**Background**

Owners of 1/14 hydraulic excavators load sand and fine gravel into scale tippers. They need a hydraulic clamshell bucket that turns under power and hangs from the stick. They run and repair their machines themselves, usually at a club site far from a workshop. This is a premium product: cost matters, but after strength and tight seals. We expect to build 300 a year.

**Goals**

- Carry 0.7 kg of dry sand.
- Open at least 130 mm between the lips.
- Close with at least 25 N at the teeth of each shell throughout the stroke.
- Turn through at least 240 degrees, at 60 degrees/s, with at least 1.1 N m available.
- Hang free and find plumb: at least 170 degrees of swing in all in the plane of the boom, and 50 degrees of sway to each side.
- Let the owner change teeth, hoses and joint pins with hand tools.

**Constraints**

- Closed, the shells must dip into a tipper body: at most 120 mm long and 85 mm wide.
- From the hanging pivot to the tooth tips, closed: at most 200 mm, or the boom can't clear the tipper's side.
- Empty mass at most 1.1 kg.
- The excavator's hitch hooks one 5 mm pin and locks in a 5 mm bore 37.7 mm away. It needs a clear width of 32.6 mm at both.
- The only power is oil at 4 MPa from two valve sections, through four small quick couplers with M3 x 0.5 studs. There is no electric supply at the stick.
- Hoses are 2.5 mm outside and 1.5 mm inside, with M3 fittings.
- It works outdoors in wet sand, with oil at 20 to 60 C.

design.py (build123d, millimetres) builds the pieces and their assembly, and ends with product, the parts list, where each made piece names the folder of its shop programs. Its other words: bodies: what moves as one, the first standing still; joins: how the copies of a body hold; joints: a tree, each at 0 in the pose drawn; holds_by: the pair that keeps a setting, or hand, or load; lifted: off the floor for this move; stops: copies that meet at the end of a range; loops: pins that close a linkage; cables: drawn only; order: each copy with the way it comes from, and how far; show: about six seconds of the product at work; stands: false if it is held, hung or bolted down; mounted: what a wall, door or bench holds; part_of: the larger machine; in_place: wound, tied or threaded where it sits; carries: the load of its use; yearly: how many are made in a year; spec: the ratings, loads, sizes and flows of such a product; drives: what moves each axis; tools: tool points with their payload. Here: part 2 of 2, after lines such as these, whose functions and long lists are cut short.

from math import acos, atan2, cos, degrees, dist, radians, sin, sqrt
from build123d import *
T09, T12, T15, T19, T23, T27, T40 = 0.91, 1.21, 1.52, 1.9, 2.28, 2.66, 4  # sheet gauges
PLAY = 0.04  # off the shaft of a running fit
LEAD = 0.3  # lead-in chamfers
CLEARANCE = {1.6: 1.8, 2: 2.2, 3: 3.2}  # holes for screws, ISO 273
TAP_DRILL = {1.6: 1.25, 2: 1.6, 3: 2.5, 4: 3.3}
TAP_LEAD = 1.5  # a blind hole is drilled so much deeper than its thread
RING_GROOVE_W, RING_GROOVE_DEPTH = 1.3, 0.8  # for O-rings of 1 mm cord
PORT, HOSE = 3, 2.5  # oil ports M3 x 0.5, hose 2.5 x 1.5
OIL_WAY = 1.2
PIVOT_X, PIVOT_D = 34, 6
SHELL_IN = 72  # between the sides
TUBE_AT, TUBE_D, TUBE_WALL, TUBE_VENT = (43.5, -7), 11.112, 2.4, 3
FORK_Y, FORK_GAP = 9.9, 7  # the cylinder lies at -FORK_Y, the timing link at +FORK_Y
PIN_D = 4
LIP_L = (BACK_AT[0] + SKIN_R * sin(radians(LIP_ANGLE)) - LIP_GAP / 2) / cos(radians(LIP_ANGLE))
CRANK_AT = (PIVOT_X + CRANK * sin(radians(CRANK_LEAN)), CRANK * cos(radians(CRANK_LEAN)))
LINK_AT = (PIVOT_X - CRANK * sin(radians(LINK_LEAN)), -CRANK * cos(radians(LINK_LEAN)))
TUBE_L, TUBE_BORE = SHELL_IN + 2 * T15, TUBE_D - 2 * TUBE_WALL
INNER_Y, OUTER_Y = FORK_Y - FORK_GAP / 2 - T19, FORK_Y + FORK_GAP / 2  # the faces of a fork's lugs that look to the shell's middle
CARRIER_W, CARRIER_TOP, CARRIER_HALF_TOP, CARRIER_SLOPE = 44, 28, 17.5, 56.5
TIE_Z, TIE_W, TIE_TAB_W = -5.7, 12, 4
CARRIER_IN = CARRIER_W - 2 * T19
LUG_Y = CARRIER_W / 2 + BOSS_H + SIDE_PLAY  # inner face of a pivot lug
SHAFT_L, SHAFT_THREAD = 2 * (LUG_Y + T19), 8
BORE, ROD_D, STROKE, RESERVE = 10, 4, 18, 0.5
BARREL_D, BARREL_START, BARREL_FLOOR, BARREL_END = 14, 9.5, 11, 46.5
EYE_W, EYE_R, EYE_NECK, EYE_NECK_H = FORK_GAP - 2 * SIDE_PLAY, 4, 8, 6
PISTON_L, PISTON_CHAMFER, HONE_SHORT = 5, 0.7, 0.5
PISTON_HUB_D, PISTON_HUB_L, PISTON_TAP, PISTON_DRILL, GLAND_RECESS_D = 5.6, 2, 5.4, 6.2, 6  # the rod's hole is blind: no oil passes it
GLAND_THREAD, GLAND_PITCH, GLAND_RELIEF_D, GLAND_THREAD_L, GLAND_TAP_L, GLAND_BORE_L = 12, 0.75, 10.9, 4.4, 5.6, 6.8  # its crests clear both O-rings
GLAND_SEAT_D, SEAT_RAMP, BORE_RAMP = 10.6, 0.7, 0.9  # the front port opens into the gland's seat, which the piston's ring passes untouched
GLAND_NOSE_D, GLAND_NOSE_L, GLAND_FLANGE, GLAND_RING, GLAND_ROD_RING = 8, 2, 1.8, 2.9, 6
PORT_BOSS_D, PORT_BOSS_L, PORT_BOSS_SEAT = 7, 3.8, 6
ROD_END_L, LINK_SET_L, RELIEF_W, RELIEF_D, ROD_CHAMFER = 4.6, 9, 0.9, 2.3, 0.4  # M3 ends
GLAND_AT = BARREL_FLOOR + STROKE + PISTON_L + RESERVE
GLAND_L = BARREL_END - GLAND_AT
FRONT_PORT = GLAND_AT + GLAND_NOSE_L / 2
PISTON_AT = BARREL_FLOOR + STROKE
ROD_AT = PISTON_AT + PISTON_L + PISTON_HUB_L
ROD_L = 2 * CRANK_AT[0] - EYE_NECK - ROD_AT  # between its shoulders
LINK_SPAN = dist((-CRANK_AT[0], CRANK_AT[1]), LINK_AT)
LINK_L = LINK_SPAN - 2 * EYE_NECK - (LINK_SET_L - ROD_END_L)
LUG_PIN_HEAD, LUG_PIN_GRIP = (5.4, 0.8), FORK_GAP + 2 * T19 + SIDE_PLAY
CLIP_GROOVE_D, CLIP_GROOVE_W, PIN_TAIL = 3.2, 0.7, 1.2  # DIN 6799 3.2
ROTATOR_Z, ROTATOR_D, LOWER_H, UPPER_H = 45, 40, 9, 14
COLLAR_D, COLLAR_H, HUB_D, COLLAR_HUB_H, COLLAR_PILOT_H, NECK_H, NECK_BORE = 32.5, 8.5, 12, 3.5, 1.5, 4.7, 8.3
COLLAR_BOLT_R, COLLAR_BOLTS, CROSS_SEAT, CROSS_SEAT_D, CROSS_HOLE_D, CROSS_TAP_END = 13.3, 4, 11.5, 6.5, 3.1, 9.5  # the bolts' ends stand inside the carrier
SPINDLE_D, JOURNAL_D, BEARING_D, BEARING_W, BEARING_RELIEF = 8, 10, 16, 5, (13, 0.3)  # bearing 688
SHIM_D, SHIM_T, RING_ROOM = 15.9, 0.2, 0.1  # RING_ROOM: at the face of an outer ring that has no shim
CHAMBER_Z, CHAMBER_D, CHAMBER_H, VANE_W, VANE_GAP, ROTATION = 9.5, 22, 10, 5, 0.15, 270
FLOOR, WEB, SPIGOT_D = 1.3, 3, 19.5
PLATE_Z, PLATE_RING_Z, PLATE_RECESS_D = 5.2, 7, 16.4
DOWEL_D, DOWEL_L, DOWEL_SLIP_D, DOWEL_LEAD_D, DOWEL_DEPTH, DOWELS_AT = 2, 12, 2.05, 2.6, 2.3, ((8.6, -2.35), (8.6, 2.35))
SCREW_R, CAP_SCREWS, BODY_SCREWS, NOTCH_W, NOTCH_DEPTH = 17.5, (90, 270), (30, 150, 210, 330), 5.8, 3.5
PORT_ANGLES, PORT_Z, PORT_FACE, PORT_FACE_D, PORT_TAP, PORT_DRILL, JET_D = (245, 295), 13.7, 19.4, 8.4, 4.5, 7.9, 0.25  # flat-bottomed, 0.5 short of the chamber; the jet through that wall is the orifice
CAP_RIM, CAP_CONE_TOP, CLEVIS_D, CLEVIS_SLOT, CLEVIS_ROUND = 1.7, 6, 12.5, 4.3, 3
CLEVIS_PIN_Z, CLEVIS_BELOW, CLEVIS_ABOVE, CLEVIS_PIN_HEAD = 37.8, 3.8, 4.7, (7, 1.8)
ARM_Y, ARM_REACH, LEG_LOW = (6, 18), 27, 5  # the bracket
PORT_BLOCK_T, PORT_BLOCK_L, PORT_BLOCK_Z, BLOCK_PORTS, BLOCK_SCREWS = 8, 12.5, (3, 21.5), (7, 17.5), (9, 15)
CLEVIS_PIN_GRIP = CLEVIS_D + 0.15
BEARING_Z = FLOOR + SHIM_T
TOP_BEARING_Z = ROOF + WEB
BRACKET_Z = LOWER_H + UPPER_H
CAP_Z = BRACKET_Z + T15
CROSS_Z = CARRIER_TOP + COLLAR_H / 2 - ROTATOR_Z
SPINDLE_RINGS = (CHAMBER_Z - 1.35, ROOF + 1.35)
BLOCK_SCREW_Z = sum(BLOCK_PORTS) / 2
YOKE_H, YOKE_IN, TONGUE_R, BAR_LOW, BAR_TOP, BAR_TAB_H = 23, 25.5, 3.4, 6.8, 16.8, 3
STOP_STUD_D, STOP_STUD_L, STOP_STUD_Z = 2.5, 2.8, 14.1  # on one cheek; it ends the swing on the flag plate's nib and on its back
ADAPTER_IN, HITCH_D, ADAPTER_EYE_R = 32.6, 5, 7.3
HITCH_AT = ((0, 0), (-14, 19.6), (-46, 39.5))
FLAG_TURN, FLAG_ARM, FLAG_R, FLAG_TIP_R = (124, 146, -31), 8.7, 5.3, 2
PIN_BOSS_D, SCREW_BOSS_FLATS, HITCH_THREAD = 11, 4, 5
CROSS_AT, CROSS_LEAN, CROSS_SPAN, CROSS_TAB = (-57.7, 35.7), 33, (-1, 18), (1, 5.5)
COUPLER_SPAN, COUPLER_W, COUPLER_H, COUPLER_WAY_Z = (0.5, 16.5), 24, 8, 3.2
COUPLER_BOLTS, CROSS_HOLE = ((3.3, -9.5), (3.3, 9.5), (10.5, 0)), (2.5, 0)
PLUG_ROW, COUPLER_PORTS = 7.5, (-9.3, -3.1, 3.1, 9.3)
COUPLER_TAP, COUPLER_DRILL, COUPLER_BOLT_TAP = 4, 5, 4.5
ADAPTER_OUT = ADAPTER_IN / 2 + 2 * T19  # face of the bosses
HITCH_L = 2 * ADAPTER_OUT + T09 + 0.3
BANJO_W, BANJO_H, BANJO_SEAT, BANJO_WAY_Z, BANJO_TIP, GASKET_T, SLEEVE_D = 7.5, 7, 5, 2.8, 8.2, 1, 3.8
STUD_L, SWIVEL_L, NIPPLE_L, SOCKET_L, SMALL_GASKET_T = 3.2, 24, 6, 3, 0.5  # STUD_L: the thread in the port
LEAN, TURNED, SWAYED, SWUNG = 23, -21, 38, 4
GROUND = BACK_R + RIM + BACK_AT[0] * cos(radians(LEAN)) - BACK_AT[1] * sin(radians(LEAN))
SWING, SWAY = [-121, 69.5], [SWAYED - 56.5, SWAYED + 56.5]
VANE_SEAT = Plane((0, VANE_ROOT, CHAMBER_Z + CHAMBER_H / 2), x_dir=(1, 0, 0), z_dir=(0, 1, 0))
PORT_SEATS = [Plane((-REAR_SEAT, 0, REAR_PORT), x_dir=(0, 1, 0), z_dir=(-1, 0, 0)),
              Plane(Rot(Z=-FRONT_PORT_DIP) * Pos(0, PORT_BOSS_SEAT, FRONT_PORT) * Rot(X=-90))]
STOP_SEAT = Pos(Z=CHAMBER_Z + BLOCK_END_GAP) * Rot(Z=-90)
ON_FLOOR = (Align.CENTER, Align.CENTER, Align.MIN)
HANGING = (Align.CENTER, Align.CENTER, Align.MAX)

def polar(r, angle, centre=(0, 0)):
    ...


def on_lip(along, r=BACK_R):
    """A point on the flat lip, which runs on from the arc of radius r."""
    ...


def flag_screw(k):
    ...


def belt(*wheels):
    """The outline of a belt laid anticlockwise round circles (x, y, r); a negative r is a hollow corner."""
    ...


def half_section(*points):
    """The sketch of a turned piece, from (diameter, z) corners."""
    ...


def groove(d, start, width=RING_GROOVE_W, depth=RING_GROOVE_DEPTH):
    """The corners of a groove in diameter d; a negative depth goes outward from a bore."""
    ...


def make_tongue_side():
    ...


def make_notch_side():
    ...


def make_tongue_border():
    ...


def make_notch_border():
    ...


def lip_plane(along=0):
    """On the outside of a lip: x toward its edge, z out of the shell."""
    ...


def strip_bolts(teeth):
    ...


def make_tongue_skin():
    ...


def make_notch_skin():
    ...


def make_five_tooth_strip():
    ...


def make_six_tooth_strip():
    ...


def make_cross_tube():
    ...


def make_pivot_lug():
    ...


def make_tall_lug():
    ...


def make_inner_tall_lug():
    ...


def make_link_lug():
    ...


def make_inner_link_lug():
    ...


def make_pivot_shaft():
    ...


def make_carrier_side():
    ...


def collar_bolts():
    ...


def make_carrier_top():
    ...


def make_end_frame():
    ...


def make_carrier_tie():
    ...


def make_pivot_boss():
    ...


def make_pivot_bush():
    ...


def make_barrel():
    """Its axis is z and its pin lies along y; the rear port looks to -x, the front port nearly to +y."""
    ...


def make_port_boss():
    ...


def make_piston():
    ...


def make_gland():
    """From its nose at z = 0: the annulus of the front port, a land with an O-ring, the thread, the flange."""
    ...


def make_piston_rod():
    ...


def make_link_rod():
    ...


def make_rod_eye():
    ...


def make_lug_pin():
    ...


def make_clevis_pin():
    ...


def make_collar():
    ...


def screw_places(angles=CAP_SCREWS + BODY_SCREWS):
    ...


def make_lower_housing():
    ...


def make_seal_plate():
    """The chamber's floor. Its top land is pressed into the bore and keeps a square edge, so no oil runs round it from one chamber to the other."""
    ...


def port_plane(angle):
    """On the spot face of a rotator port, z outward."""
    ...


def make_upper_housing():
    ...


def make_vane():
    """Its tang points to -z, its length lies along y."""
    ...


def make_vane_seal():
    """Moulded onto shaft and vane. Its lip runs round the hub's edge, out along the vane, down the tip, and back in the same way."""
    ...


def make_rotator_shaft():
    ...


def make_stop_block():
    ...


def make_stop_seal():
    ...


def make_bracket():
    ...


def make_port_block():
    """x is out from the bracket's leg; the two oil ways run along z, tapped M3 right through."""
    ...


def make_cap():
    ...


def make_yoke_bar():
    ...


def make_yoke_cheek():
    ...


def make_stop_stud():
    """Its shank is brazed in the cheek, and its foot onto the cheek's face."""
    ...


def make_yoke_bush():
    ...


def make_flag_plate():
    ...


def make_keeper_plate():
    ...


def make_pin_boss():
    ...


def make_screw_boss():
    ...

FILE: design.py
def make_cross_plate():
    with BuildPart() as plate:
        with BuildSketch():
            with Locations((sum(CROSS_SPAN) / 2, 0)):
                Rectangle(CROSS_SPAN[1] - CROSS_SPAN[0], ADAPTER_IN)
            with Locations((sum(CROSS_TAB) / 2, 0)):
                Rectangle(CROSS_TAB[1] - CROSS_TAB[0], ADAPTER_IN + 2 * T19)
        extrude(amount=T15)
        with Locations(*COUPLER_BOLTS, CROSS_HOLE):
            Hole(CLEARANCE[1.6] / 2)
    return plate.part


def make_coupler_block():
    """Four oil ways, each from a hose nipple in the end to a coupler plug on top."""
    with BuildPart() as block:
        with BuildSketch():
            with Locations((sum(COUPLER_SPAN) / 2, 0)):
                RectangleRounded(COUPLER_SPAN[1] - COUPLER_SPAN[0], COUPLER_W, 0.5)
        extrude(amount=COUPLER_H)
        for y in COUPLER_PORTS:
            with Locations((PLUG_ROW, y, COUPLER_H)):
                Hole(PORT / 2, COUPLER_TAP)
                Hole(TAP_DRILL[PORT] / 2, COUPLER_TAP + TAP_LEAD)
            with Locations(Plane((COUPLER_SPAN[1], y, COUPLER_WAY_Z), z_dir=(1, 0, 0))):
                Hole(PORT / 2, COUPLER_TAP)
                Hole(TAP_DRILL[PORT] / 2, COUPLER_DRILL)
                Hole(OIL_WAY / 2, COUPLER_SPAN[1] - PLUG_ROW)
        with Locations(*COUPLER_BOLTS):
            Hole(1.6 / 2, COUPLER_BOLT_TAP)  # M1.6
            Hole(TAP_DRILL[1.6] / 2, COUPLER_BOLT_TAP + TAP_LEAD)
    return block.part


def make_hitch_pin():
    d = HITCH_D - PLAY
    with BuildPart() as pin:
        revolve(half_section((0, 0), (d - 2 * LEAD, 0), (d, LEAD), (d, HITCH_L - LEAD), (d - 2 * LEAD, HITCH_L), (0, HITCH_L)), Axis.Z)
        with Locations((0, 0, HITCH_L)):
            Hole(1.6 / 2, HITCH_THREAD)  # M1.6
            Hole(TAP_DRILL[1.6] / 2, HITCH_THREAD + TAP_LEAD)
    return pin.part


def teardrop(bore):
    with BuildPart() as plate:
        extrude(belt((0, 0, FLAG_R), (FLAG_ARM, 0, FLAG_TIP_R)), T09, dir=(0, 0, 1))
        Hole(bore / 2)
        with Locations((FLAG_ARM, 0)):
            Hole(CLEARANCE[1.6] / 2)
    return plate.part


def make_pin_flag():
    return teardrop(HITCH_D + 0.05)


def make_pin_keeper():
    return teardrop(CLEARANCE[1.6])


# ======== Bought parts
def screw(d, length, head_d, head_h, key, dome=0):
    """A socket screw, or with key = 0 a hexagon bolt with head_d across the flats."""
    with BuildPart() as part:
        if key:
            Cylinder(head_d / 2, head_h, align=ON_FLOOR)
            fillet(part.edges().sort_by(Axis.Z)[-1], dome or 0.1 * d)
            with BuildSketch(Plane.XY.offset(head_h)):
                RegularPolygon(key / 2, 6, major_radius=False)
            extrude(amount=-0.6 * head_h, mode=Mode.SUBTRACT)
        else:
            with BuildSketch():
                RegularPolygon(head_d / 2, 6, major_radius=False)
            extrude(amount=head_h)
        Cylinder(d / 2, length, align=HANGING)
    return part.part


def make_block_screw():
    """A pan head screw M2 x 6 with a cross recess."""
    with BuildPart() as part:
        Cylinder(4 / 2, 1.6, align=ON_FLOOR)
        fillet(part.edges().sort_by(Axis.Z)[-1], 0.8)
        with Locations((0, 0, 1.6)), PolarLocations(0, 2, angular_range=180):
            Box(2.1, 0.5, 1, align=HANGING, mode=Mode.SUBTRACT)
        Cylinder(2 / 2, 6, align=HANGING)
    return part.part


def washer(bore, outside, thickness):
    with BuildPart() as part:
        Cylinder(outside / 2, thickness, align=ON_FLOOR)
        Hole(bore / 2)
    return part.part


def o_ring(bore):
    with BuildPart() as part:
        Torus((bore + 1) / 2, 0.5)
    return part.part


def nut(d, flats, height):
    with BuildPart() as part:
        with BuildSketch():
            RegularPolygon(flats / 2, 6, major_radius=False)
        extrude(amount=height)
        Hole(d / 2)
    return part.part


def make_e_clip():
    with BuildPart() as clip:
        with BuildSketch():
            Circle(7 / 2)
            Circle(CLIP_GROOVE_D / 2, mode=Mode.SUBTRACT)
            Rectangle(7, 2.7, align=(Align.MIN, Align.CENTER), mode=Mode.SUBTRACT)
        extrude(amount=0.6)
    return clip.part


def make_dowel():
    with BuildPart() as dowel:
        Cylinder(DOWEL_D / 2, DOWEL_L, align=ON_FLOOR)
        chamfer(dowel.edges().filter_by(GeomType.CIRCLE), 0.2)
    return dowel.part


def make_banjo():
    with BuildPart() as banjo:
        Box(BANJO_W, BANJO_W, BANJO_H, align=ON_FLOOR)
        Cylinder(9.4 / 2, BANJO_H, align=ON_FLOOR, mode=Mode.INTERSECT)
        with Locations(Plane((0, 0, BANJO_WAY_Z), z_dir=(1, 0, 0))):
            Cylinder(SLEEVE_D / 2, BANJO_TIP, align=ON_FLOOR)
            Cylinder(OIL_WAY / 2, BANJO_TIP, align=ON_FLOOR, mode=Mode.SUBTRACT)
            with Locations((0, 0, BANJO_TIP)):
                Hole(HOSE / 2, SOCKET_L)
        revolve(half_section((0, 0), (3.1, 0), (3.1, 1.5), (4.6, 1.5), (4.6, 4.2), (3.1, 4.2), (3.1, BANJO_SEAT), (6.4, BANJO_SEAT), (6.4, BANJO_H), (0, BANJO_H)), Axis.Z, mode=Mode.SUBTRACT)
    return banjo.part


def make_banjo_bolt():
    length, head = BANJO_SEAT + GASKET_T + STUD_L, BANJO_H - BANJO_SEAT
    with BuildPart() as bolt:
        revolve(half_section((OIL_WAY, -length), (PORT, -length), (PORT, 0), (6.2, 0), (6.2, head - 0.2), (5.8, head), (0, head), (0, -1.2), (OIL_WAY, -1.2)), Axis.Z)
        with Locations((0, 0, head)):
            Box(7, 1.2, 2, mode=Mode.SUBTRACT)
        with Locations(Plane((0, 0, BANJO_WAY_Z - BANJO_SEAT), z_dir=(1, 0, 0))):
            Hole(1 / 2)
    return bolt.part


def fitting(gasket, flats, hex_h, *outline):
    """A fitting with an M3 stud through its gasket below z = 0, a hexagon, and above that a turned body."""
    with BuildPart() as part:
        with BuildSketch():
            RegularPolygon(flats / 2, 6, major_radius=False)
        extrude(amount=hex_h)
        revolve(half_section((0, -STUD_L - gasket), (PORT, -STUD_L - gasket), (PORT, hex_h), *outline, (0, outline[-1][1])), Axis.Z)
        Hole(OIL_WAY / 2)
    return part.part


def socket(length):
    return [(SLEEVE_D, length), (HOSE, length), (HOSE, length - SOCKET_L)]


def make_swivel():
    return fitting(GASKET_T, 8, 4, (7.8, 4), (9, 4.6), *groove(9, 8, 0.6, 0.5), *groove(9, 14, 0.8, 0.5), (9, 19.5), (8, 20), (SLEEVE_D, 20), *socket(SWIVEL_L))


def make_hose_nipple():
    return fitting(SMALL_GASKET_T, 4.5, 1.5, (SLEEVE_D, 1.5), *socket(NIPPLE_L))


def make_coupler_plug():
    return fitting(SMALL_GASKET_T, 4.5, 1.2, (4.4, 1.2), (3.2, 3), (2, 3), (2, 4.2))


# ======== Where everything is
GRAB = Location(Plane((0, 0, GROUND), x_dir=(-sin(radians(LEAN)), 0, cos(radians(LEAN))), z_dir=(cos(radians(LEAN)), 0, sin(radians(LEAN)))))
TONGUE, NOTCH = GRAB * Rot(Z=180), GRAB  # the two shells
SPINDLE = GRAB * Pos(Z=ROTATOR_Z)
ROTATOR = SPINDLE * Rot(Z=TURNED)
CLEVIS = ROTATOR * Pos(Z=CLEVIS_PIN_Z)
YOKE = CLEVIS * Rot(X=SWAYED)
ADAPTER = YOKE * Pos(Z=YOKE_H) * Rot(Y=SWUNG)
CROSS = ADAPTER * Pos(CROSS_AT[0], 0, CROSS_AT[1]) * Rot(Y=CROSS_LEAN) * Rot(Z=180)
COUPLER = CROSS * Pos(Z=T15)
RAM = GRAB * Location(Plane((-CRANK_AT[0], -FORK_Y, CRANK_AT[1]), x_dir=(0, 0, -1), z_dir=(1, 0, 0)))
LINK = GRAB * Location(Plane((LINK_AT[0], FORK_Y, LINK_AT[1]), x_dir=(0, 1, 0), z_dir=(-CRANK_AT[0] - LINK_AT[0], 0, CRANK_AT[1] - LINK_AT[1])))
PORT_BLOCK = ROTATOR * Location(Plane((-ARM_REACH, ARM_Y[1] - PORT_BLOCK_L, 0), x_dir=(-1, 0, 0), z_dir=(0, 1, 0)))
SIDES = (1, -1)


def upright(frame, way, y, thickness):
    """For a flat piece that stands in the frame's xz plane, from y outward on that side."""
    return frame * Pos(Y=y + thickness if way > 0 else -y) * Rot(X=90)


def along_y(frame, point, y, way):
    """For a round piece at (x, z) and y, with its own z pointing that way along y."""
    return frame * Pos(point[0], y, point[1]) * Rot(X=-90 * way)


def forks(y):
    """One lug of each fork: the three with tall lugs, then that of the link's lower end."""
    return [upright(shell, way, y, T19) for shell, way in ((TONGUE, 1), (TONGUE, -1), (NOTCH, -1), (NOTCH, 1))]


def end_frame_place(way):
    return GRAB * Rot(Z=90 - 90 * way) * Pos(CARRIER_HALF_TOP, 0, CARRIER_TOP) * Rot(Y=CARRIER_SLOPE) * Pos(Z=-T19)


def flag_place(k, y):
    return ADAPTER * Pos(HITCH_AT[k][0], y, HITCH_AT[k][1]) * Rot(X=90) * Rot(Z=FLAG_TURN[k])


FORK_OUT = OUTER_Y + T19
LUG_PINS = [along_y(TONGUE, CRANK_AT, FORK_OUT, -1), along_y(NOTCH, CRANK_AT, -FORK_OUT, 1),  # barrel, rod
            along_y(TONGUE, CRANK_AT, -FORK_OUT, 1), along_y(NOTCH, LINK_AT, FORK_OUT, -1)]  # upper and lower end of the link
CLEVIS_PIN = CLEVIS * Pos(X=CLEVIS_D / 2) * Rot(Y=-90)
CLIPS = [*(pin * Pos(Z=LUG_PIN_GRIP + 0.05) * Rot(Z=turn) for pin, turn in zip(LUG_PINS, (-60, 60, 60, -60))), CLEVIS_PIN * Pos(Z=CLEVIS_PIN_GRIP + 0.05) * Rot(Z=180)]
PIVOT_ENDS = [along_y(shell, (PIVOT_X, 0), way * SHAFT_L / 2, way) for shell in (TONGUE, NOTCH) for way in SIDES]
BOSSES = [along_y(GRAB, (x * PIVOT_X, 0), way * CARRIER_W / 2, way) for x in SIDES for way in SIDES]
STRIPS = {5: TONGUE * Location(lip_plane()), 6: NOTCH * Location(lip_plane())}
EYES = [RAM * Pos(Z=2 * CRANK_AT[0]) * Rot(X=90) * Rot(Z=-90), LINK * Rot(Y=-90), LINK * Pos(Z=LINK_SPAN) * Rot(Y=90)]
PORT_BOSSES = [RAM * Location(seat) for seat in PORT_SEATS]
PORTS = [*(boss * Pos(Z=PORT_BOSS_L) * Rot(Z=turn) for boss, turn in zip(PORT_BOSSES, (0, 120))),
         *(ROTATOR * Location(port_plane(a)) * Rot(Z=turn) for a, turn in zip(PORT_ANGLES, (-35, -35))),
         *(PORT_BLOCK * Pos(PORT_BLOCK_T / 2, z, PORT_BLOCK_L) * Rot(Z=54) for z in BLOCK_PORTS)]
BANJOS = [port * Pos(Z=GASKET_T) for port in PORTS]
SWIVEL_PORTS = [PORT_BLOCK * Pos(PORT_BLOCK_T / 2, z, 0) * Rot(X=180) for z in BLOCK_PORTS]
SWIVELS = [port * Pos(Z=GASKET_T) for port in SWIVEL_PORTS]
COUPLER_MOUTHS = [*(COUPLER * Pos(COUPLER_SPAN[1], y, COUPLER_WAY_Z) * Rot(Y=90) for y in COUPLER_PORTS), *(COUPLER * Pos(PLUG_ROW, y, COUPLER_H) for y in COUPLER_PORTS)]
NIPPLES, PLUGS = ([mouth * Pos(Z=SMALL_GASKET_T) for mouth in row] for row in (COUPLER_MOUTHS[:4], COUPLER_MOUTHS[4:]))
PIN_BOSSES = [along_y(ADAPTER, p, way * (ADAPTER_OUT - T19), way) for way in SIDES for p in HITCH_AT]
SCREW_BOSSES = [along_y(ADAPTER, flag_screw(k), way * (ADAPTER_OUT - T19), way) for k, way in ((0, 1), (0, -1), (1, -1), (2, -1))]
FLAG_BOLTS = [along_y(ADAPTER, p, way * (ADAPTER_OUT + T09), way) for p, way in ((flag_screw(0), -1), (flag_screw(1), -1), (flag_screw(0), 1), (HITCH_AT[0], 1))]
STOP_BLOCK = ROTATOR * STOP_SEAT
CROSS_SCREW = along_y(SPINDLE, (0, CROSS_Z), CROSS_SEAT, 1)

if __name__ == "__main__":
    tongue_side, notch_side, tongue_border, notch_border = make_tongue_side(), make_notch_side(), make_tongue_border(), make_notch_border()
    cross_tube, pivot_lug, tall_lug, inner_tall_lug, pivot_shaft = make_cross_tube(), make_pivot_lug(), make_tall_lug(), make_inner_tall_lug(), make_pivot_shaft()
    carrier_side, end_frame, pivot_boss, pivot_bush = make_carrier_side(), make_end_frame(), make_pivot_boss(), make_pivot_bush()
    rod_eye, lug_pin, yoke_cheek, yoke_bush = make_rod_eye(), make_lug_pin(), make_yoke_cheek(), make_yoke_bush()
    pin_boss, screw_boss, hitch_pin, pin_flag = make_pin_boss(), make_screw_boss(), make_hitch_pin(), make_pin_flag()
    banjo, banjo_bolt, swivel, hose_nipple, coupler_plug = make_banjo(), make_banjo_bolt(), make_swivel(), make_hose_nipple(), make_coupler_plug()
    e_clip, dowel, shim, gasket, ring_8 = make_e_clip(), make_dowel(), washer(BEARING_RELIEF[0], SHIM_D, SHIM_T), washer(3.1, 7.5, GASKET_T), o_ring(8)
    # each of the two bearings is one bought part, drawn as its two rings
    inner_ring, outer_ring = washer(SPINDLE_D, 10.6, BEARING_W), washer(11, BEARING_D, BEARING_W)
    big_washer, pivot_washer, pivot_screw = washer(4.3, 12, 1), washer(4.3, 9, 0.8), screw(4, 8, 7.6, 2.2, 2.5, dome=1.9)
    tooth_bolt, flag_bolt, collar_bolt = screw(1.6, 4, 2.5, 1.6, 0), screw(1.6, 5, 2.5, 1.6, 0), screw(2, 16, 4, 1.4, 0)
    cap_screw, cross_screw, body_screw, block_screw = screw(3, 25, 5.5, 3, 2.5), screw(3, 20, 5.5, 3, 2.5), screw(3, 16, 5.5, 3, 2.5), make_block_screw()
    tooth_nut, port_boss, small_gasket = nut(1.6, 3.2, 1.3), make_port_boss(), washer(3.1, 4.8, SMALL_GASKET_T)
    assembly = Compound(children=[
        upright(ADAPTER, -1, ADAPTER_IN / 2, T19) * make_flag_plate(),  # Flag plate-1
        upright(ADAPTER, 1, ADAPTER_IN / 2, T19) * make_keeper_plate(),  # Keeper plate-1
        CROSS * make_cross_plate(),  # Cross plate-1
        *[place * pin_boss for place in PIN_BOSSES],  # Pin boss
        *[place * screw_boss for place in SCREW_BOSSES],  # Screw boss
        *[along_y(ADAPTER, p, ADAPTER_OUT - HITCH_L, 1) * hitch_pin for p in HITCH_AT[:2]],  # Hitch pin
        *[flag_place(k, -ADAPTER_OUT) * pin_flag for k in (0, 1)],  # Pin flag
        flag_place(0, ADAPTER_OUT + T09) * make_pin_keeper(),  # Pin keeper-1
        *[place * flag_bolt for place in FLAG_BOLTS],  # Flag bolt
        COUPLER * make_coupler_block(),  # Coupler block-1
        *[CROSS * Pos(x, y) * Rot(X=180) * flag_bolt for x, y in COUPLER_BOLTS],  # Coupler bolt
        *[place * small_gasket for place in COUPLER_MOUTHS],  # Coupler washer
        *[place * hose_nipple for place in NIPPLES],  # Hose nipple
        *[place * coupler_plug for place in PLUGS],  # Coupler plug
        YOKE * Location(Plane.YZ.offset(-T40 / 2)) * make_yoke_bar(),  # Yoke bar-1
        *[upright(YOKE, way, YOKE_IN / 2, T27) * yoke_cheek for way in SIDES],  # Yoke cheek
        along_y(YOKE, (0, STOP_STUD_Z), -YOKE_IN / 2 - T27, -1) * make_stop_stud(),  # Stop stud-1
        *[along_y(YOKE, (0, YOKE_H), way * (YOKE_IN / 2 + T27), way) * yoke_bush for way in SIDES],  # Yoke bush
        CLEVIS_PIN * make_clevis_pin(),  # Clevis pin-1
        ROTATOR * Pos(Z=CAP_Z) * make_cap(),  # Cap-1
        ROTATOR * Pos(Z=BRACKET_Z) * make_bracket(),  # Bracket-1
        PORT_BLOCK * make_port_block(),  # Port block-1
        *[ROTATOR * Pos(T15 - ARM_REACH, y, BLOCK_SCREW_Z) * Rot(Y=90) * block_screw for y in BLOCK_SCREWS],  # Block screw
        *[place * swivel for place in SWIVELS],  # Swivel
        ROTATOR * make_upper_housing(),  # Upper housing-1
        ROTATOR * make_lower_housing(),  # Lower housing-1
        ROTATOR * make_seal_plate(),  # Seal plate-1
        ROTATOR * Pos(Z=PLATE_RING_Z + RING_GROOVE_W / 2) * o_ring(20),  # Plate ring-1
        STOP_BLOCK * make_stop_block(),  # Stop block-1
        *[STOP_BLOCK * Pos(*p) * dowel for p in DOWELS_AT],  # Dowel
        STOP_BLOCK * make_stop_seal(),  # Stop seal-1
        *[ROTATOR * Pos(*p, CAP_Z + CAP_RIM) * cap_screw for p in screw_places(CAP_SCREWS)],  # Cap screw
        *[ROTATOR * Pos(*p, BRACKET_Z - NOTCH_DEPTH) * body_screw for p in screw_places(BODY_SCREWS)],  # Body screw
        *[ROTATOR * Pos(Z=z) * outer_ring for z in (BEARING_Z, TOP_BEARING_Z)],  # Bearing outer ring
        *[SPINDLE * Pos(Z=z) * inner_ring for z in (BEARING_Z, TOP_BEARING_Z)],  # Bearing inner ring
        *[ROTATOR * Pos(Z=z) * shim for z in (FLOOR, TOP_BEARING_Z + BEARING_W)],  # Bearing shim
        SPINDLE * make_rotator_shaft(),  # Rotator shaft-1
        SPINDLE * Location(VANE_SEAT) * make_vane(),  # Vane-1
        SPINDLE * make_vane_seal(),  # Vane seal-1
        *[SPINDLE * Pos(Z=z) * ring_8 for z in SPINDLE_RINGS],  # Shaft ring
        GRAB * Pos(Z=CARRIER_TOP) * make_collar(),  # Collar-1
        CROSS_SCREW * cross_screw,  # Cross screw-1
        *[GRAB * Pos(*p, CARRIER_TOP + COLLAR_H) * collar_bolt for p in collar_bolts()],  # Collar bolt
        *[upright(GRAB, way, CARRIER_IN / 2, T19) * carrier_side for way in SIDES],  # Carrier side
        GRAB * Pos(Z=CARRIER_TOP - T23) * make_carrier_top(),  # Carrier top-1
        *[end_frame_place(way) * end_frame for way in SIDES],  # End frame
        GRAB * Pos(Z=TIE_Z - T15 / 2) * make_carrier_tie(),  # Carrier tie-1
        *[place * pivot_boss for place in BOSSES],  # Pivot boss
        *[place * Pos(Z=-T19) * pivot_bush for place in BOSSES],  # Pivot bush
        TONGUE * make_tongue_skin(),  # Tongue skin-1
        NOTCH * make_notch_skin(),  # Notch skin-1
        *[upright(TONGUE, way, SHELL_IN / 2, T15) * tongue_side for way in SIDES],  # Tongue side
        *[upright(NOTCH, way, SHELL_IN / 2, T15) * notch_side for way in SIDES],  # Notch side
        *[upright(TONGUE, way, TUBE_L / 2, T09) * tongue_border for way in SIDES],  # Tongue border
        *[upright(NOTCH, way, TUBE_L / 2, T09) * notch_border for way in SIDES],  # Notch border
        *[along_y(shell, TUBE_AT, 0, 1) * cross_tube for shell in (TONGUE, NOTCH)],  # Cross tube
        *[upright(shell, way, LUG_Y, T19) * pivot_lug for shell in (TONGUE, NOTCH) for way in SIDES],  # Pivot lug
        *[place * tall_lug for place in forks(OUTER_Y)[:3]],  # Tall lug
        *[place * inner_tall_lug for place in forks(INNER_Y)[:3]],  # Inner tall lug
        forks(OUTER_Y)[3] * make_link_lug(),  # Link lug-1

        forks(INNER_Y)[3] * make_inner_link_lug(),  # Inner link lug-1
        STRIPS[5] * make_five_tooth_strip(),  # Five tooth strip-1
        STRIPS[6] * make_six_tooth_strip(),  # Six tooth strip-1
        *[strip * Pos(*p, T12) * Rot(Z=30) * tooth_bolt for teeth, strip in STRIPS.items() for p in strip_bolts(teeth)],  # Tooth bolt
        *[strip * Pos(*p, -T12) * Rot(X=180) * tooth_nut for teeth, strip in STRIPS.items() for p in strip_bolts(teeth)],  # Tooth nut
        *[along_y(shell, (PIVOT_X, 0), -SHAFT_L / 2, 1) * pivot_shaft for shell in (TONGUE, NOTCH)],  # Pivot shaft
        *[place * big_washer for place in PIVOT_ENDS],  # Large washer
        *[place * Pos(Z=1) * pivot_washer for place in PIVOT_ENDS],  # Pivot washer
        *[place * Pos(Z=1.8) * pivot_screw for place in PIVOT_ENDS],  # Pivot screw
        RAM * make_barrel(),  # Barrel-1
        *[place * port_boss for place in PORT_BOSSES],  # Port boss
        RAM * Pos(Z=GLAND_AT) * make_gland(),  # Gland-1
        RAM * Pos(Z=PISTON_AT) * make_piston(),  # Piston-1
        RAM * Pos(Z=ROD_AT) * make_piston_rod(),  # Piston rod-1
        RAM * Pos(Z=PISTON_AT + PISTON_L / 2) * ring_8,  # Piston ring-1
        RAM * Pos(Z=GLAND_AT + GLAND_RING + RING_GROOVE_W / 2) * o_ring(8.5),  # Gland ring-1
        RAM * Pos(Z=GLAND_AT + GLAND_ROD_RING + RING_GROOVE_W / 2) * o_ring(ROD_D),  # Rod ring-1
        *[place * rod_eye for place in EYES],  # Rod eye
        LINK * Pos(Z=EYE_NECK) * make_link_rod(),  # Link rod-1
        LINK * Pos(Z=LINK_SPAN - EYE_NECK - 2.4) * Rot(Z=30) * nut(3, 5.5, 2.4),  # Lock nut-1
        *[place * lug_pin for place in LUG_PINS],  # Lug pin
        *[place * e_clip for place in CLIPS],  # E-clip
        *[place * gasket for place in PORTS + SWIVEL_PORTS],  # Port washer
        *[place * banjo for place in BANJOS],  # Banjo
        *[place * Pos(Z=BANJO_SEAT) * Rot(Z=50 * k) * banjo_bolt for k, place in enumerate(BANJOS)],  # Banjo bolt
    ])


# ======== The product
def at(frame, *point):
    return [round(v, 3) for v in (frame * Pos(*point)).position]


def way(frame, *direction):
    return [round(v, 5) for v in ((frame * Pos(*direction)).position - frame.position).normalized()]


def copies(name, *numbers):
    return [f"{name}-{n}" for n in numbers]


def put(names, frame=None, direction=(0, 0, 1), travel=20):
    step = {"put": names if isinstance(names, list) else [names]}
    return step | {"from": way(frame, *direction), "travel": travel} if frame else step


def put_by(name, frame, *moves):
    return {"put": [name], "path": [[round(v, 3) for v in (frame * Pos(*move)).position - frame.position] for move in moves]}


def made(name, material, finish):
    return name, {"folder": name.lower().replace(" ", "_"), "material": material, "finish": finish}


def stud(low, high):
    return [{"male": True, "d": PORT, "pitch": 0.5, "from": [0, 0, high], "to": [0, 0, low]}]


RED, BLACK, GREY = "#d8101e paint", "#15171c paint", "#44536a paint"
STEEL, SHEET, STAINLESS, TURNED_STAINLESS = "mild steel S235", "steel DC01", "stainless steel 304", "stainless steel 303"
ALUMINIUM, BRASS, BRONZE, STRONG_STEEL, RUBBER = "aluminium 6061-T6", "brass C360", "phosphor bronze", "structural steel S355", "rubber NBR"
TEMPERED_STEEL = "alloy steel 42CrMo4"  # bar as sold, quenched and tempered to about 30 HRC
PIECES = dict([
    *(made(name, SHEET, RED) for name in ("Tongue skin", "Notch skin", "Tongue side", "Notch side", "Tongue border", "Notch border", "Pivot lug")),
    *(made(name, SHEET, RED) for name in ("Tall lug", "Inner tall lug", "Link lug", "Inner link lug")),
    made("Cross tube", STEEL, RED),
    *(made(name, SHEET, BLACK) for name in ("Carrier side", "Carrier top", "End frame", "Carrier tie")),
    *(made(name, STEEL, BLACK) for name in ("Pivot boss", "Barrel", "Port boss")),
    *(made(name, SHEET, GREY) for name in ("Flag plate", "Keeper plate", "Cross plate", "Yoke cheek")),
    made("Yoke bar", STRONG_STEEL, GREY),  # its tongue carries the rotator's torque
    made("Stop stud", TEMPERED_STEEL, GREY),  # the loaded grab rests on it at both ends of the swing; brazed with a silver alloy that flows at 650 C
    *(made(name, STEEL, GREY) for name in ("Pin boss", "Screw boss")),
    *(made(name, STAINLESS, "stainless steel") for name in ("Five tooth strip", "Six tooth strip", "Bracket", "Pin flag", "Pin keeper", "Hitch pin")),
    *(made(name, TURNED_STAINLESS, "stainless steel") for name in ("Pivot shaft", "Piston rod", "Link rod", "Lug pin", "Clevis pin", "Rotator shaft", "Vane")),
    *(made(name, ALUMINIUM, "aluminium") for name in ("Collar", "Lower housing", "Upper housing", "Cap", "Port block")),
    *(made(name, BRASS, "brass") for name in ("Piston", "Coupler block", "Seal plate", "Stop block")),
    *(made(name, BRONZE, "bronze") for name in ("Pivot bush", "Yoke bush")),
    *(made(name, RUBBER, "black rubber") for name in ("Vane seal", "Stop seal")),  # 80 Shore A
    made("Rod eye", BRASS, "nickel"),
    made("Gland", BRASS, BLACK),
])
PIECES |= {name: {"bought": size} for name, size in {
    "Collar bolt": "ISO4017 M2x16", "Block screw": "ISO7045 M2x6",
    "Cap screw": "ISO4762 M3x25", "Cross screw": "ISO4762 M3x20", "Body screw": "ISO4762 M3x16", "Pivot screw": "ISO7380 M4x8", "Pivot washer": "ISO7089 M4",
    "Lock nut": "ISO4032 M3", "Tooth nut": "ISO4032 M1.6", "E-clip": "DIN6799 3.2", "Dowel": "ISO2338 2x12", "Bearing inner ring": "BEARING 688", "Bearing outer ring": "BEARING 688",
    "Shaft ring": "ORING 8x1", "Piston ring": "ORING 8x1", "Gland ring": "ORING 8.5x1", "Rod ring": "ORING 4x1", "Plate ring": "ORING 20x1"}.items()}
for name, length in (("Flag bolt", 5), ("Tooth bolt", 4), ("Coupler bolt", 5)):
    PIECES[name] = {"bought": f"model-maker's hexagon bolt M1.6 x {length}, high head, 2.5 across flats, A2", "material": "stainless steel", "grams": 0.14,
                    "threads": [{"male": True, "d": 1.6, "pitch": 0.35, "from": [0, 0, 0], "to": [0, 0, -length]}]}
for name in ("Flag bolt", "Tooth bolt", "Tooth nut", "Lock nut", "Coupler bolt", "Collar bolt", "Block screw", "Cross screw", "Body screw", "Pivot screw", "Pivot washer", "E-clip"):
    PIECES[name]["finish"] = "stainless steel"
PIECES["Cap screw"]["finish"] = "blackened steel"
PIECES["E-clip"]["flexible"] = True
FITTING = {"material": "brass", "finish": "nickel"}
PIECES |= {
    "Large washer": {"bought": "large washer ISO 7093 M4, 4.3 x 12 x 1", "material": "stainless steel", "finish": "stainless steel", "grams": 0.8},
    "Bearing shim": {"bought": "shim washer for a 688's outer ring, 13 x 15.9 x 0.2, picked from 0.1 to 0.4 in steps of 0.02", "material": "stainless steel",
                     "finish": "stainless steel", "grams": 0.1},
    # its rubber lip seals as soon as the steel ring is nipped (300 N, a quarter of what the hollow studs bear); drawn as one ring
    "Port washer": {"bought": "bonded sealing washer M3, 7.5 x 1, self-centring, yellow zinc steel with an NBR lip", "material": "steel", "finish": "brass", "grams": 0.2},
    "Coupler washer": {"bought": "copper sealing washer 3.1 x 4.8 x 0.5", "material": "copper", "finish": "copper", "grams": 0.05},
    "Banjo": {"bought": "banjo elbow M3 for 2.5 mm hose, 10 MPa", "grams": 2.9} | FITTING,
    "Banjo bolt": {"bought": "slotted banjo bolt M3 with captive head seal, 10 MPa", "grams": 0.9, "threads": stud(-BANJO_SEAT - GASKET_T - STUD_L, -BANJO_SEAT)} | FITTING,
    "Swivel": {"bought": "in-line hose swivel M3 for 2.5 mm hose, 10 MPa", "grams": 9, "threads": stud(-STUD_L - GASKET_T, 0)} | FITTING,
    "Hose nipple": {"bought": "hose nipple M3 with sleeve for 2.5 mm hose, 10 MPa", "grams": 0.7, "threads": stud(-STUD_L - SMALL_GASKET_T, 0)} | FITTING,
    "Coupler plug": {"bought": "quick coupler plug M3, 10 MPa", "material": "brass", "finish": "brass", "grams": 0.5, "threads": stud(-STUD_L - SMALL_GASKET_T, 0)},
}


def thread(name, male, d, pitch, start, end):
    PIECES[name].setdefault("threads", []).append({"male": male, "d": d, "pitch": pitch, "from": start, "to": end})


for name, length, far_end in (("Piston rod", ROD_L, ROD_END_L), ("Link rod", LINK_L, LINK_SET_L)):
    thread(name, True, 3, 0.5, [0, 0, -RELIEF_W], [0, 0, -ROD_END_L])
    thread(name, True, 3, 0.5, [0, 0, length + RELIEF_W], [0, 0, length + far_end])
thread("Rod eye", False, 3, 0.5, [EYE_NECK, 0, 0], [PIN_D / 2, 0, 0])
thread("Piston", False, 3, 0.5, [0, 0, PISTON_L + PISTON_HUB_L], [0, 0, PISTON_L + PISTON_HUB_L - PISTON_TAP])
thread("Gland", True, GLAND_THREAD, GLAND_PITCH, [0, 0, GLAND_L - GLAND_THREAD_L], [0, 0, GLAND_L - RING_GROOVE_W])
thread("Barrel", False, GLAND_THREAD, GLAND_PITCH, [0, 0, BARREL_END], [0, 0, BARREL_END - GLAND_TAP_L])


def shell_parts(name, k):
    """A shell's brazed pieces: its tube, its lugs as they go on from each end, skin, sides and borders."""
    near_fork = ["Inner tall lug-1", "Tall lug-1"] if k == 1 else ["Inner link lug-1", "Link lug-1"]
    far_fork = [f"Inner tall lug-{k + 1}", f"Tall lug-{k + 1}"]
    return f"Cross tube-{k}", {1: [*near_fork, f"Pivot lug-{2 * k - 1}"], -1: [*far_fork, f"Pivot lug-{2 * k}"]}, f"{name} skin-1", copies(f"{name} side", 1, 2), copies(f"{name} border", 1, 2)


def tooth_parts(name, k):
    return copies(name, *range(4 * k - 3, 4 * k + 1))


def shell_body(name, k, strip):
    tube, lugs, sheet, sides, borders = shell_parts(name, k)
    return [tube, *lugs[1], *lugs[-1], sheet, *sides, *borders, strip, *tooth_parts("Tooth bolt", k), *tooth_parts("Tooth nut", k), f"Pivot shaft-{k}",
            *(f"{part}-{n}" for part in ("Large washer", "Pivot washer", "Pivot screw") for n in (2 * k - 1, 2 * k)), *copies("Lug pin", k, k + 2), *copies("E-clip", k, k + 2)]


def shell_joins(name, k):
    tube, lugs, sheet, sides, borders = shell_parts(name, k)
    return [*([lug, other, "solder"] for lug in lugs[1] + lugs[-1] for other in (tube, sheet)), *([side, other, "solder"] for side in sides for other in (tube, sheet)),
            *([a, b, "solder"] for a, b in zip(borders, sides))]


def shell_steps(name, k, frame, strip, lip):
    tube, lugs, sheet, sides, borders = shell_parts(name, k)
    brazed = [put(tube), *(put(lug, frame, (0, side, 0), 40) for side in SIDES for lug in lugs[side]), put(sheet, frame, (1, 0, -0.3), 40),
              *(put(plate, frame, (0, side, 0), 10) for pair in (sides, borders) for plate, side in zip(pair, SIDES))]
    return [{"group": f"brazed {name.lower()} shell", "steps": brazed},
            {"group": f"{name.lower()} shell", "steps": [put(f"@brazed {name.lower()} shell"), put(strip, lip), put(tooth_parts("Tooth bolt", k), lip),
                                                         put(tooth_parts("Tooth nut", k), lip, (0, 0, -1), 5)]}]


def pivot_steps(k, frame):
    steps = [put(f"Pivot shaft-{k}", frame, (0, 1, 0), 70)]
    for n in (2 * k - 1, 2 * k):
        end = PIVOT_ENDS[n - 1]
        side = 1 if n % 2 else -1
        steps += [put_by(f"Large washer-{n}", frame, (0, side, 0), (-10, 0, 30)), put(f"Pivot washer-{n}", end), put(f"Pivot screw-{n}", end)]
    return steps


def pin_steps(n):
    return [put(f"Lug pin-{n}", LUG_PINS[n - 1], (0, 0, -1), 45), put(f"E-clip-{n}", CLIPS[n - 1], (-1, 0, 0), 10)]


def banjo_steps(n):
    return [put(f"{part}-{n}", PORTS[n - 1], travel=12) for part in ("Port washer", "Banjo", "Banjo bolt")]


def banjo_parts(*numbers):
    return [f"{part}-{n}" for n in numbers for part in ("Port washer", "Banjo", "Banjo bolt")]


# The excavator supplies all power: oil at 4 MPa from two valve sections, through the four coupler plugs. There are no electrics.
# Rotate section: plugs 3 and 4, hoses 1 and 2, the rotator's two ports with their orifices; 2.0 ml a sweep.
# Grab section: plugs 1 and 2, hoses 3 and 4, the port block, swivels, loop hoses 5 and 6, the cylinder's two ends; 1.4 ml a stroke.
# The valves set the speeds, and the orifices limit that at which the vane can meet its stop.
# Centred, the valves trap the oil, and the seals of piston, vane and stop block hold both axes.
# The radio's failsafe centres them and stops the pump.
def banjo_end(body, k):
    return body, at(BANJOS[k], BANJO_TIP - SOCKET_L, 0, BANJO_WAY_Z), at(BANJOS[k], BANJO_TIP + 2, 0, BANJO_WAY_Z)


def straight_end(body, place, length):
    return body, at(place, 0, 0, length - SOCKET_L), at(place, 0, 0, length + 2)


def hose(start, end, *runs):
    """A hose from the floor of one socket to that of another, through runs of (body, frame, points)."""
    spots = [(start[0], start[1]), (start[0], start[2]), *((body, at(frame, *p)) for body, frame, points in runs for p in points), (end[0], end[2]), (end[0], end[1])]
    legs = [(Vector(*b[1]) - Vector(*a[1])).normalized() for a, b in zip(spots, spots[1:])]
    ways = [legs[0], legs[0], *((a + b).normalized() for a, b in zip(legs[1:-2], legs[2:-1])), legs[-1], legs[-1]]
    return {"d": HOSE, "finish": "#1b2230 plastic", "through": [[body, p, [round(v, 4) for v in d]] for (body, p), d in zip(spots, ways)]}


def supply(banjo, nipple, below, above):
    return hose(banjo_end("rotator", banjo), straight_end("adapter", NIPPLES[nipple], NIPPLE_L), ("rotator", ROTATOR, below), ("adapter", ROTATOR, above))


# The four supply hoses have 190 to 210 mm between their fittings; the worst swing and sway take 184, with bends of three diameters.
HOSES = [
    supply(2, 2, [(-30, -15, 28), (-51, -13, 41)], [(-103, 1, 80), (-109, -5, 94), (-102, -20, 102), (-91, -45, 106)]),
    supply(3, 3, [(-12, -31, 28), (-31, -31, 35)], [(-100, -10, 83), (-107, -16, 95), (-101, -32, 98), (-90, -54, 102)]),
    supply(4, 1, [(-46, 24, 28), (-59, 28, 44), (-73, 28, 60)], [(-89, 12, 83), (-101, -15, 103), (-103, -38, 114), (-96, -50, 114)]),
    supply(5, 0, [(-47, 26, 36), (-58, 35, 48), (-70, 39, 60)], [(-81, 31, 75), (-91, 9, 91), (-97, -18, 105), (-95, -47, 114)]),
    hose(straight_end("rotator", SWIVELS[0], SWIVEL_L), banjo_end("barrel", 1),
         ("rotator", ROTATOR, [(-24, -33, 10), (-6, -36, 16), (13, -26, 20), (23, 3, 23), (16, 18, 26), (4, 23.5, 24), (-8, 25, 18), (-19, 25, 9)]),
         ("carrier", GRAB, [(-16, 29, 44), (-22, 24, 33), (-26, 14, 25), (-22, 6, 19.5)])),
    hose(straight_end("rotator", SWIVELS[1], SWIVEL_L), banjo_end("barrel", 0),
         ("rotator", ROTATOR, [(-25, -37, 17), (-9, -41, 8), (10, -28, -2)]),
         ("carrier", GRAB, [(23, -10, 36), (20, 6, 35), (11, 17.5, 33), (-3, 24, 31), (-16, 26, 27), (-27, 21, 23), (-33, 10, 22)])),
]

BAR = 40
MOUTHS = [at(banjo, BANJO_TIP - SOCKET_L - 0.5, 0, BANJO_WAY_Z) for banjo in BANJOS]
OIL_WAYS = [
    *((at(plug, 0, 0, 3), at(nipple, 0, 0, 2)) for plug, nipple in zip(PLUGS, NIPPLES)),
    (MOUTHS[0], at(RAM, 0, 0, BARREL_FLOOR + 2)), (MOUTHS[1], at(RAM, 0, -(GLAND_SEAT_D + GLAND_NOSE_D) / 4, FRONT_PORT)),
    (MOUTHS[2], at(ROTATOR, *polar((HUB_D + CHAMBER_D) / 4, 200), PORT_Z)), (MOUTHS[3], at(ROTATOR, *polar((HUB_D + CHAMBER_D) / 4, 340), PORT_Z)),
    *((mouth, at(swivel, 0, 0, SWIVEL_L - SOCKET_L - 1)) for mouth, swivel in zip(MOUTHS[4:], SWIVELS)),
]

product = {
    "name": "Hydraulic clamshell bucket for a 1/14 RC excavator",
    "yearly": 300,
    "part_of": "1/14 hydraulic RC excavator",
    "stands": False,
    "mounted": ["Hitch pin-2"],  # the hitch also locks in the adapter's open bore
    "pieces": PIECES,
    "bodies": {
        "adapter": ["Flag plate-1", "Keeper plate-1", "Cross plate-1"],
        "yoke": ["Yoke bar-1", *copies("Yoke cheek", 1, 2), "Stop stud-1", *copies("Yoke bush", 1, 2)],
        "rotator": ["Cap-1", "Clevis pin-1", "E-clip-5", "Bracket-1", "Port block-1", *copies("Block screw", 1, 2), *copies("Swivel", 1, 2), *copies("Port washer", 7, 8),
                    "Upper housing-1", "Lower housing-1", "Seal plate-1", "Plate ring-1", "Stop block-1", *copies("Dowel", 1, 2), "Stop seal-1", *copies("Cap screw", 1, 2),
                    *copies("Body screw", 1, 2, 3, 4), *copies("Bearing outer ring", 1, 2), *copies("Bearing shim", 1, 2), *banjo_parts(3, 4, 5, 6)],
        "carrier": [*copies("Carrier side", 1, 2), "Carrier top-1", *copies("End frame", 1, 2), "Carrier tie-1", *copies("Pivot boss", 1, 2, 3, 4), *copies("Pivot bush", 1, 2, 3, 4),
                    "Collar-1", "Cross screw-1", *copies("Collar bolt", 1, 2, 3, 4), "Rotator shaft-1", "Vane-1", "Vane seal-1", *copies("Shaft ring", 1, 2), *copies("Bearing inner ring", 1, 2)],
        "tongue shell": shell_body("Tongue", 1, "Five tooth strip-1"),
        "notch shell": shell_body("Notch", 2, "Six tooth strip-1"),
        "barrel": ["Barrel-1", *copies("Port boss", 1, 2), "Gland-1", "Gland ring-1", "Rod ring-1", *banjo_parts(1, 2)],
        "rod": ["Piston-1", "Piston ring-1", "Piston rod-1", "Rod eye-1"],
        "link": ["Link rod-1", "Lock nut-1", *copies("Rod eye", 2, 3)],
    },
    # Every screw and nut, the piston, the rod eyes and the gland go in with threadlocker, which is not listed
    # solder: silver-brazed by torch, before reaming and painting. Shoulders, spigots and tabs place the pieces; a rod through the pivot holes
    # clocks a shell's lugs, and the borders, which set no fit, are clamped to the edges of their sides.
    "joins": [
        *shell_joins("Tongue", 1), *shell_joins("Notch", 2),
        *([side, other, "solder"] for side in copies("Carrier side", 1, 2) for other in ("Carrier top-1", "Carrier tie-1", *copies("End frame", 1, 2))),
        *([f"Pivot boss-{n}", f"Carrier side-{2 - n % 2}", "solder"] for n in (1, 2, 3, 4)),
        *([f"Pivot bush-{n}", f"Pivot boss-{n}", "press"] for n in (1, 2, 3, 4)),
        *([f"Port boss-{n}", "Barrel-1", "solder"] for n in (1, 2)),
        *([f"Yoke cheek-{n}", "Yoke bar-1", "solder"] for n in (1, 2)), ["Stop stud-1", "Yoke cheek-2", "solder"],
        *([f"Yoke bush-{n}", f"Yoke cheek-{n}", "press"] for n in (1, 2)),
        *([boss, "Keeper plate-1", "solder"] for boss in ("Cross plate-1", *copies("Pin boss", 1, 2, 3), "Screw boss-1")),
        *([boss, "Flag plate-1", "solder"] for boss in ("Cross plate-1", *copies("Pin boss", 4, 5, 6), *copies("Screw boss", 2, 3, 4))),
        *([f"Pin flag-{n}", f"Hitch pin-{n}", "solder"] for n in (1, 2)),
        # the inner rings are pressed onto k5 seats, drawn at size, up to the shaft's shoulders; the outer rings slide in H7 seats up to their shims
        *([f"Bearing inner ring-{n}", "Rotator shaft-1", "press"] for n in (1, 2)),
        ["Vane-1", "Rotator shaft-1", "press"], *(["Vane seal-1", metal, "overmould"] for metal in ("Rotator shaft-1", "Vane-1")),
        *([f"Dowel-{n}", "Stop block-1", "press"] for n in (1, 2)), ["Seal plate-1", "Upper housing-1", "press"],
    ],
    "joints": [
        {"name": "swing", "type": "hinge", "on": "adapter", "moves": "yoke", "at": at(ADAPTER, 0, 0, 0), "axis": way(ADAPTER, 0, 1, 0), "range": SWING, "holds_by": "load"},
        {"name": "sway", "type": "hinge", "on": "yoke", "moves": "rotator", "at": at(CLEVIS, 0, 0, 0), "axis": way(CLEVIS, 1, 0, 0), "range": SWAY, "holds_by": "load"},
        {"name": "rotate", "type": "hinge", "on": "rotator", "moves": "carrier", "at": at(SPINDLE, 0, 0, 0), "axis": way(GRAB, 0, 0, 1),
         "range": [TURNED - ROTATION / 2, TURNED + ROTATION / 2], "lifted": True},
        {"name": "tongue shell", "type": "hinge", "on": "carrier", "moves": "tongue shell", "at": at(TONGUE, PIVOT_X, 0, 0), "axis": way(TONGUE, 0, -1, 0)},
        {"name": "notch shell", "type": "hinge", "on": "carrier", "moves": "notch shell", "at": at(NOTCH, PIVOT_X, 0, 0), "axis": way(NOTCH, 0, -1, 0)},
        {"name": "barrel", "type": "hinge", "on": "tongue shell", "moves": "barrel", "at": at(RAM, 0, 0, 0), "axis": way(GRAB, 0, 1, 0)},
        {"name": "ram", "type": "slide", "on": "barrel", "moves": "rod", "at": at(RAM, 0, 0, GLAND_AT), "axis": way(RAM, 0, 0, 1), "range": [-STROKE, 0], "lifted": True},
        {"name": "link", "type": "hinge", "on": "notch shell", "moves": "link", "at": at(LINK, 0, 0, 0), "axis": way(GRAB, 0, 1, 0)},
    ],
    "loops": [
        {"between": ["rod", "notch shell"], "at": at(EYES[0], 0, 0, 0), "axis": way(GRAB, 0, 1, 0)},
        {"between": ["link", "tongue shell"], "at": at(EYES[2], 0, 0, 0), "axis": way(GRAB, 0, 1, 0)},
    ],
    "stops": [
        *({"joint": "swing", "at": end, "between": ["Stop stud-1", "Flag plate-1"]} for end in SWING),
        # the yoke's bar lands on the steel heads of the cap screws, and presses them toward their seats
        {"joint": "sway", "at": SWAY[0], "between": ["Yoke bar-1", "Cap screw-2"]},
        {"joint": "sway", "at": SWAY[1], "between": ["Yoke bar-1", "Cap screw-1"]},
        {"joint": "ram", "at": -STROKE, "between": ["Piston-1", "Barrel-1"]},
        {"joint": "ram", "at": 0, "between": ["Tongue skin-1", "Notch skin-1"]},
        *({"joint": "rotate", "at": TURNED + side * ROTATION / 2, "between": ["Vane-1", "Stop block-1"]} for side in SIDES),
    ],
    "drives": [  # at 4 MPa, less the seals' friction: 1.70 - 0.21 N m on the vane; the cylinder pulls 264 - 14 N and pushes 314 - 14 N
        {"joint": "rotate", "by": ["Upper housing-1", "Vane-1"], "rated": 1.1, "peak": 1.49, "speed": 60},
        {"joint": "ram", "by": ["Barrel-1", "Piston-1"], "rated": 250, "peak": 300, "speed": 12},
    ],
    "tools": [{"on": "Notch skin-1", "at": at(GRAB, 0, 0, on_lip(LIP_L)[1]), "payload_kg": 0.7}],
    "carries": [{"on": ["Tongue skin-1", "Notch skin-1"], "newtons": 7, "way": way(GRAB, 0, 0, -1)}],
    # Hose 5 is crimped into the cylinder's front banjo on the bench and tested with it; its free end is led out through the end frame as the
    # cylinder goes in. All other hose ends lie outside, and are fitted last with the rotator at mid travel.
    "cables": HOSES,
    "order": [
        *shell_steps("Tongue", 1, TONGUE, "Five tooth strip-1", STRIPS[5]),
        *shell_steps("Notch", 2, NOTCH, "Six tooth strip-1", STRIPS[6]),
        {"group": "brazed carrier", "steps": [
            put("Carrier side-2"), *(put(name, GRAB, (0, 1, 0)) for name in ("Carrier top-1", "Carrier tie-1", "End frame-1", "End frame-2", "Carrier side-1")),
            *(put(f"Pivot boss-{n}", place) for n, place in enumerate(BOSSES, 1))]},
        {"group": "brazed barrel", "steps": [put("Barrel-1"), *(put(f"Port boss-{n}", place) for n, place in enumerate(PORT_BOSSES, 1))]},
        {"group": "brazed yoke", "steps": [put("Yoke bar-1"), *(put(f"Yoke cheek-{n}", YOKE, (0, side, 0)) for n, side in zip((1, 2), SIDES)),
                                           put("Stop stud-1", YOKE, (0, -1, 0))]},
        {"group": "brazed adapter", "steps": [
            put("Cross plate-1"), put("Flag plate-1", ADAPTER, (0, -1, 0)), put("Keeper plate-1", ADAPTER, (0, 1, 0)),
            *(put(f"Pin boss-{n}", place) for n, place in enumerate(PIN_BOSSES, 1)), *(put(f"Screw boss-{n}", place) for n, place in enumerate(SCREW_BOSSES, 1))]},
        *({"group": f"flag pin {n}", "steps": [put(f"Hitch pin-{n}"), put(f"Pin flag-{n}", ADAPTER, (0, -1, 0))]} for n in (1, 2)),
        {"group": "piston", "steps": [put("Piston-1"), put("Piston ring-1", RAM), put("Piston rod-1", RAM)]},
        {"group": "gland", "steps": [put("Gland-1"), put("Gland ring-1", RAM, (0, 0, -1)), put("Rod ring-1", RAM, (0, 0, -1))]},
        {"group": "cylinder", "steps": [put("@brazed barrel"), put("@piston", RAM, travel=30), put("@gland", RAM, travel=45), put("Rod eye-1", RAM), *banjo_steps(2)]},
        {"group": "link", "steps": [put("Link rod-1"), put("Rod eye-2", LINK, (0, 0, -1)), put("Lock nut-1", LINK), put("Rod eye-3", LINK)]},
        {"group": "linked shell", "steps": [put("@notch shell"), put("@link", LINK), *pin_steps(4), put("@cylinder", GRAB), *pin_steps(2)]},
        {"group": "stop", "steps": [put("Stop block-1"), put("Stop seal-1", STOP_BLOCK, (0, 1, 0), 10), put(copies("Dowel", 1, 2), STOP_BLOCK)]},
        {"group": "rotor", "steps": [  # the block is held against the hub, so that no seal slides along another
            put("Rotator shaft-1"), put("Vane-1", SPINDLE, (0, 1, 0)), put("Vane seal-1") | {"in_place": "poured"},
            put("Shaft ring-1", SPINDLE, (0, 0, -1), 30), put("Shaft ring-2", SPINDLE), put("@stop", STOP_BLOCK, (1, 0, 0))]},
        {"group": "seal plate", "steps": [put("Seal plate-1"), put("Plate ring-1", ROTATOR)]},
        {"group": "lower housing", "steps": [put("Lower housing-1"), put("Bearing shim-1", ROTATOR)]},
        {"group": "cap", "steps": [put("Cap-1"), put("Bearing shim-2", ROTATOR, (0, 0, -1))]},
        {"group": "bracket", "steps": [
            put("Bracket-1"), put("Port block-1", ROTATOR, (-1, 0, 0)), put(copies("Block screw", 1, 2), ROTATOR, (1, 0, 0)), *banjo_steps(5), *banjo_steps(6),
            *(put(name, place) for n, place in enumerate(SWIVEL_PORTS, 1) for name in (f"Port washer-{6 + n}", f"Swivel-{n}"))]},
        # The chamber is filled mouth up, oiled and in view. Each bearing is pressed by its inner ring, with the shaft's other end on the anvil.
        # A dab of grease keeps each shim in its nest.
        {"group": "rotator", "steps": [
            put("Upper housing-1"), put("@rotor", ROTATOR, (0, 0, -1), 30), put("@seal plate", ROTATOR, (0, 0, -1), 30),
            put(["Bearing outer ring-1", "Bearing inner ring-1"], ROTATOR, (0, 0, -1), 30), put("@lower housing", ROTATOR, (0, 0, -1), 30),
            put(copies("Body screw", 1, 2, 3, 4), ROTATOR), put(["Bearing outer ring-2", "Bearing inner ring-2"], ROTATOR), *banjo_steps(3), *banjo_steps(4),
            put("@bracket", ROTATOR, travel=30), put("@cap", ROTATOR), put(copies("Cap screw", 1, 2), ROTATOR, travel=30)]},
        {"group": "yoke", "steps": [put("@brazed yoke"), *(put(f"Yoke bush-{n}", YOKE, (0, side, 0)) for n, side in zip((1, 2), SIDES))]},
        {"group": "coupler", "steps": [
            put("Coupler block-1"), *(put(f"Coupler washer-{n}", place) for n, place in enumerate(COUPLER_MOUTHS, 1)),
            *(put(f"Hose nipple-{n}", place) for n, place in enumerate(NIPPLES, 1)),
            *(put(f"Coupler plug-{n}", place) for n, place in enumerate(PLUGS, 1))]},
        {"group": "adapter", "steps": [
            put("@brazed adapter"), put("@coupler", CROSS), put(copies("Coupler bolt", 1, 2, 3), CROSS, (0, 0, -1)),
            put("@flag pin 2", ADAPTER, (0, -1, 0), 45), put("Flag bolt-2", FLAG_BOLTS[1])]},
        put("@brazed carrier"), *(put(f"Pivot bush-{n}", place) for n, place in enumerate(BOSSES, 1)),
        put("Collar-1", GRAB), put(copies("Collar bolt", 1, 2, 3, 4), GRAB),
        put("@linked shell", GRAB, (1, 0, 0), 90), *pivot_steps(2, NOTCH),
        put("@tongue shell", GRAB, (-1, 0, 0), 50), *pivot_steps(1, TONGUE), *pin_steps(1), *pin_steps(3), *banjo_steps(1),
        put("@rotator", GRAB), put("Cross screw-1", CROSS_SCREW, travel=25),
        put("@yoke", YOKE), put("Clevis pin-1", CLEVIS_PIN, (0, 0, -1)), put("E-clip-5", CLIPS[4], (-1, 0, 0), 10),
        put("@adapter", YOKE, travel=30), put("@flag pin 1", ADAPTER, (0, -1, 0), 45), put("Flag bolt-1", FLAG_BOLTS[0]),
        put("Pin keeper-1", FLAG_BOLTS[2]), put(copies("Flag bolt", 3, 4), FLAG_BOLTS[2]),
    ],
    "show": [
        {"move": {"ram": 0, "rotate": 90}, "seconds": 1.5},
        {"move": {"ram": -STROKE, "rotate": 90}, "seconds": 1.5},
        {"move": {"ram": 0, "rotate": 90}, "seconds": 1.5},
        {"move": {"ram": 0, "rotate": 0}, "seconds": 1.5},
    ],
    "spec": {
        "grams": 940,
        "work": [{"drive": "ram", "by": "fluid", "out": "notch shell", "travel": 50, "newtons": 5100, "rated": 300}],  # N mm for both shells: 35 N at each lip
        # the cylinder's 314 N acts between the two shells and doesn't reach the hitch; the rotator's torque does
        "loads": [{"in": "Barrel-1", "bar": BAR}, {"in": "Upper housing-1", "bar": BAR}, {"joint": "rotate", "newton_metres": 1.7}],
        "flows": [{"of": "hydraulic oil", "bar": BAR, "in": start, "out": end} for start, end in OIL_WAYS],
    },
}
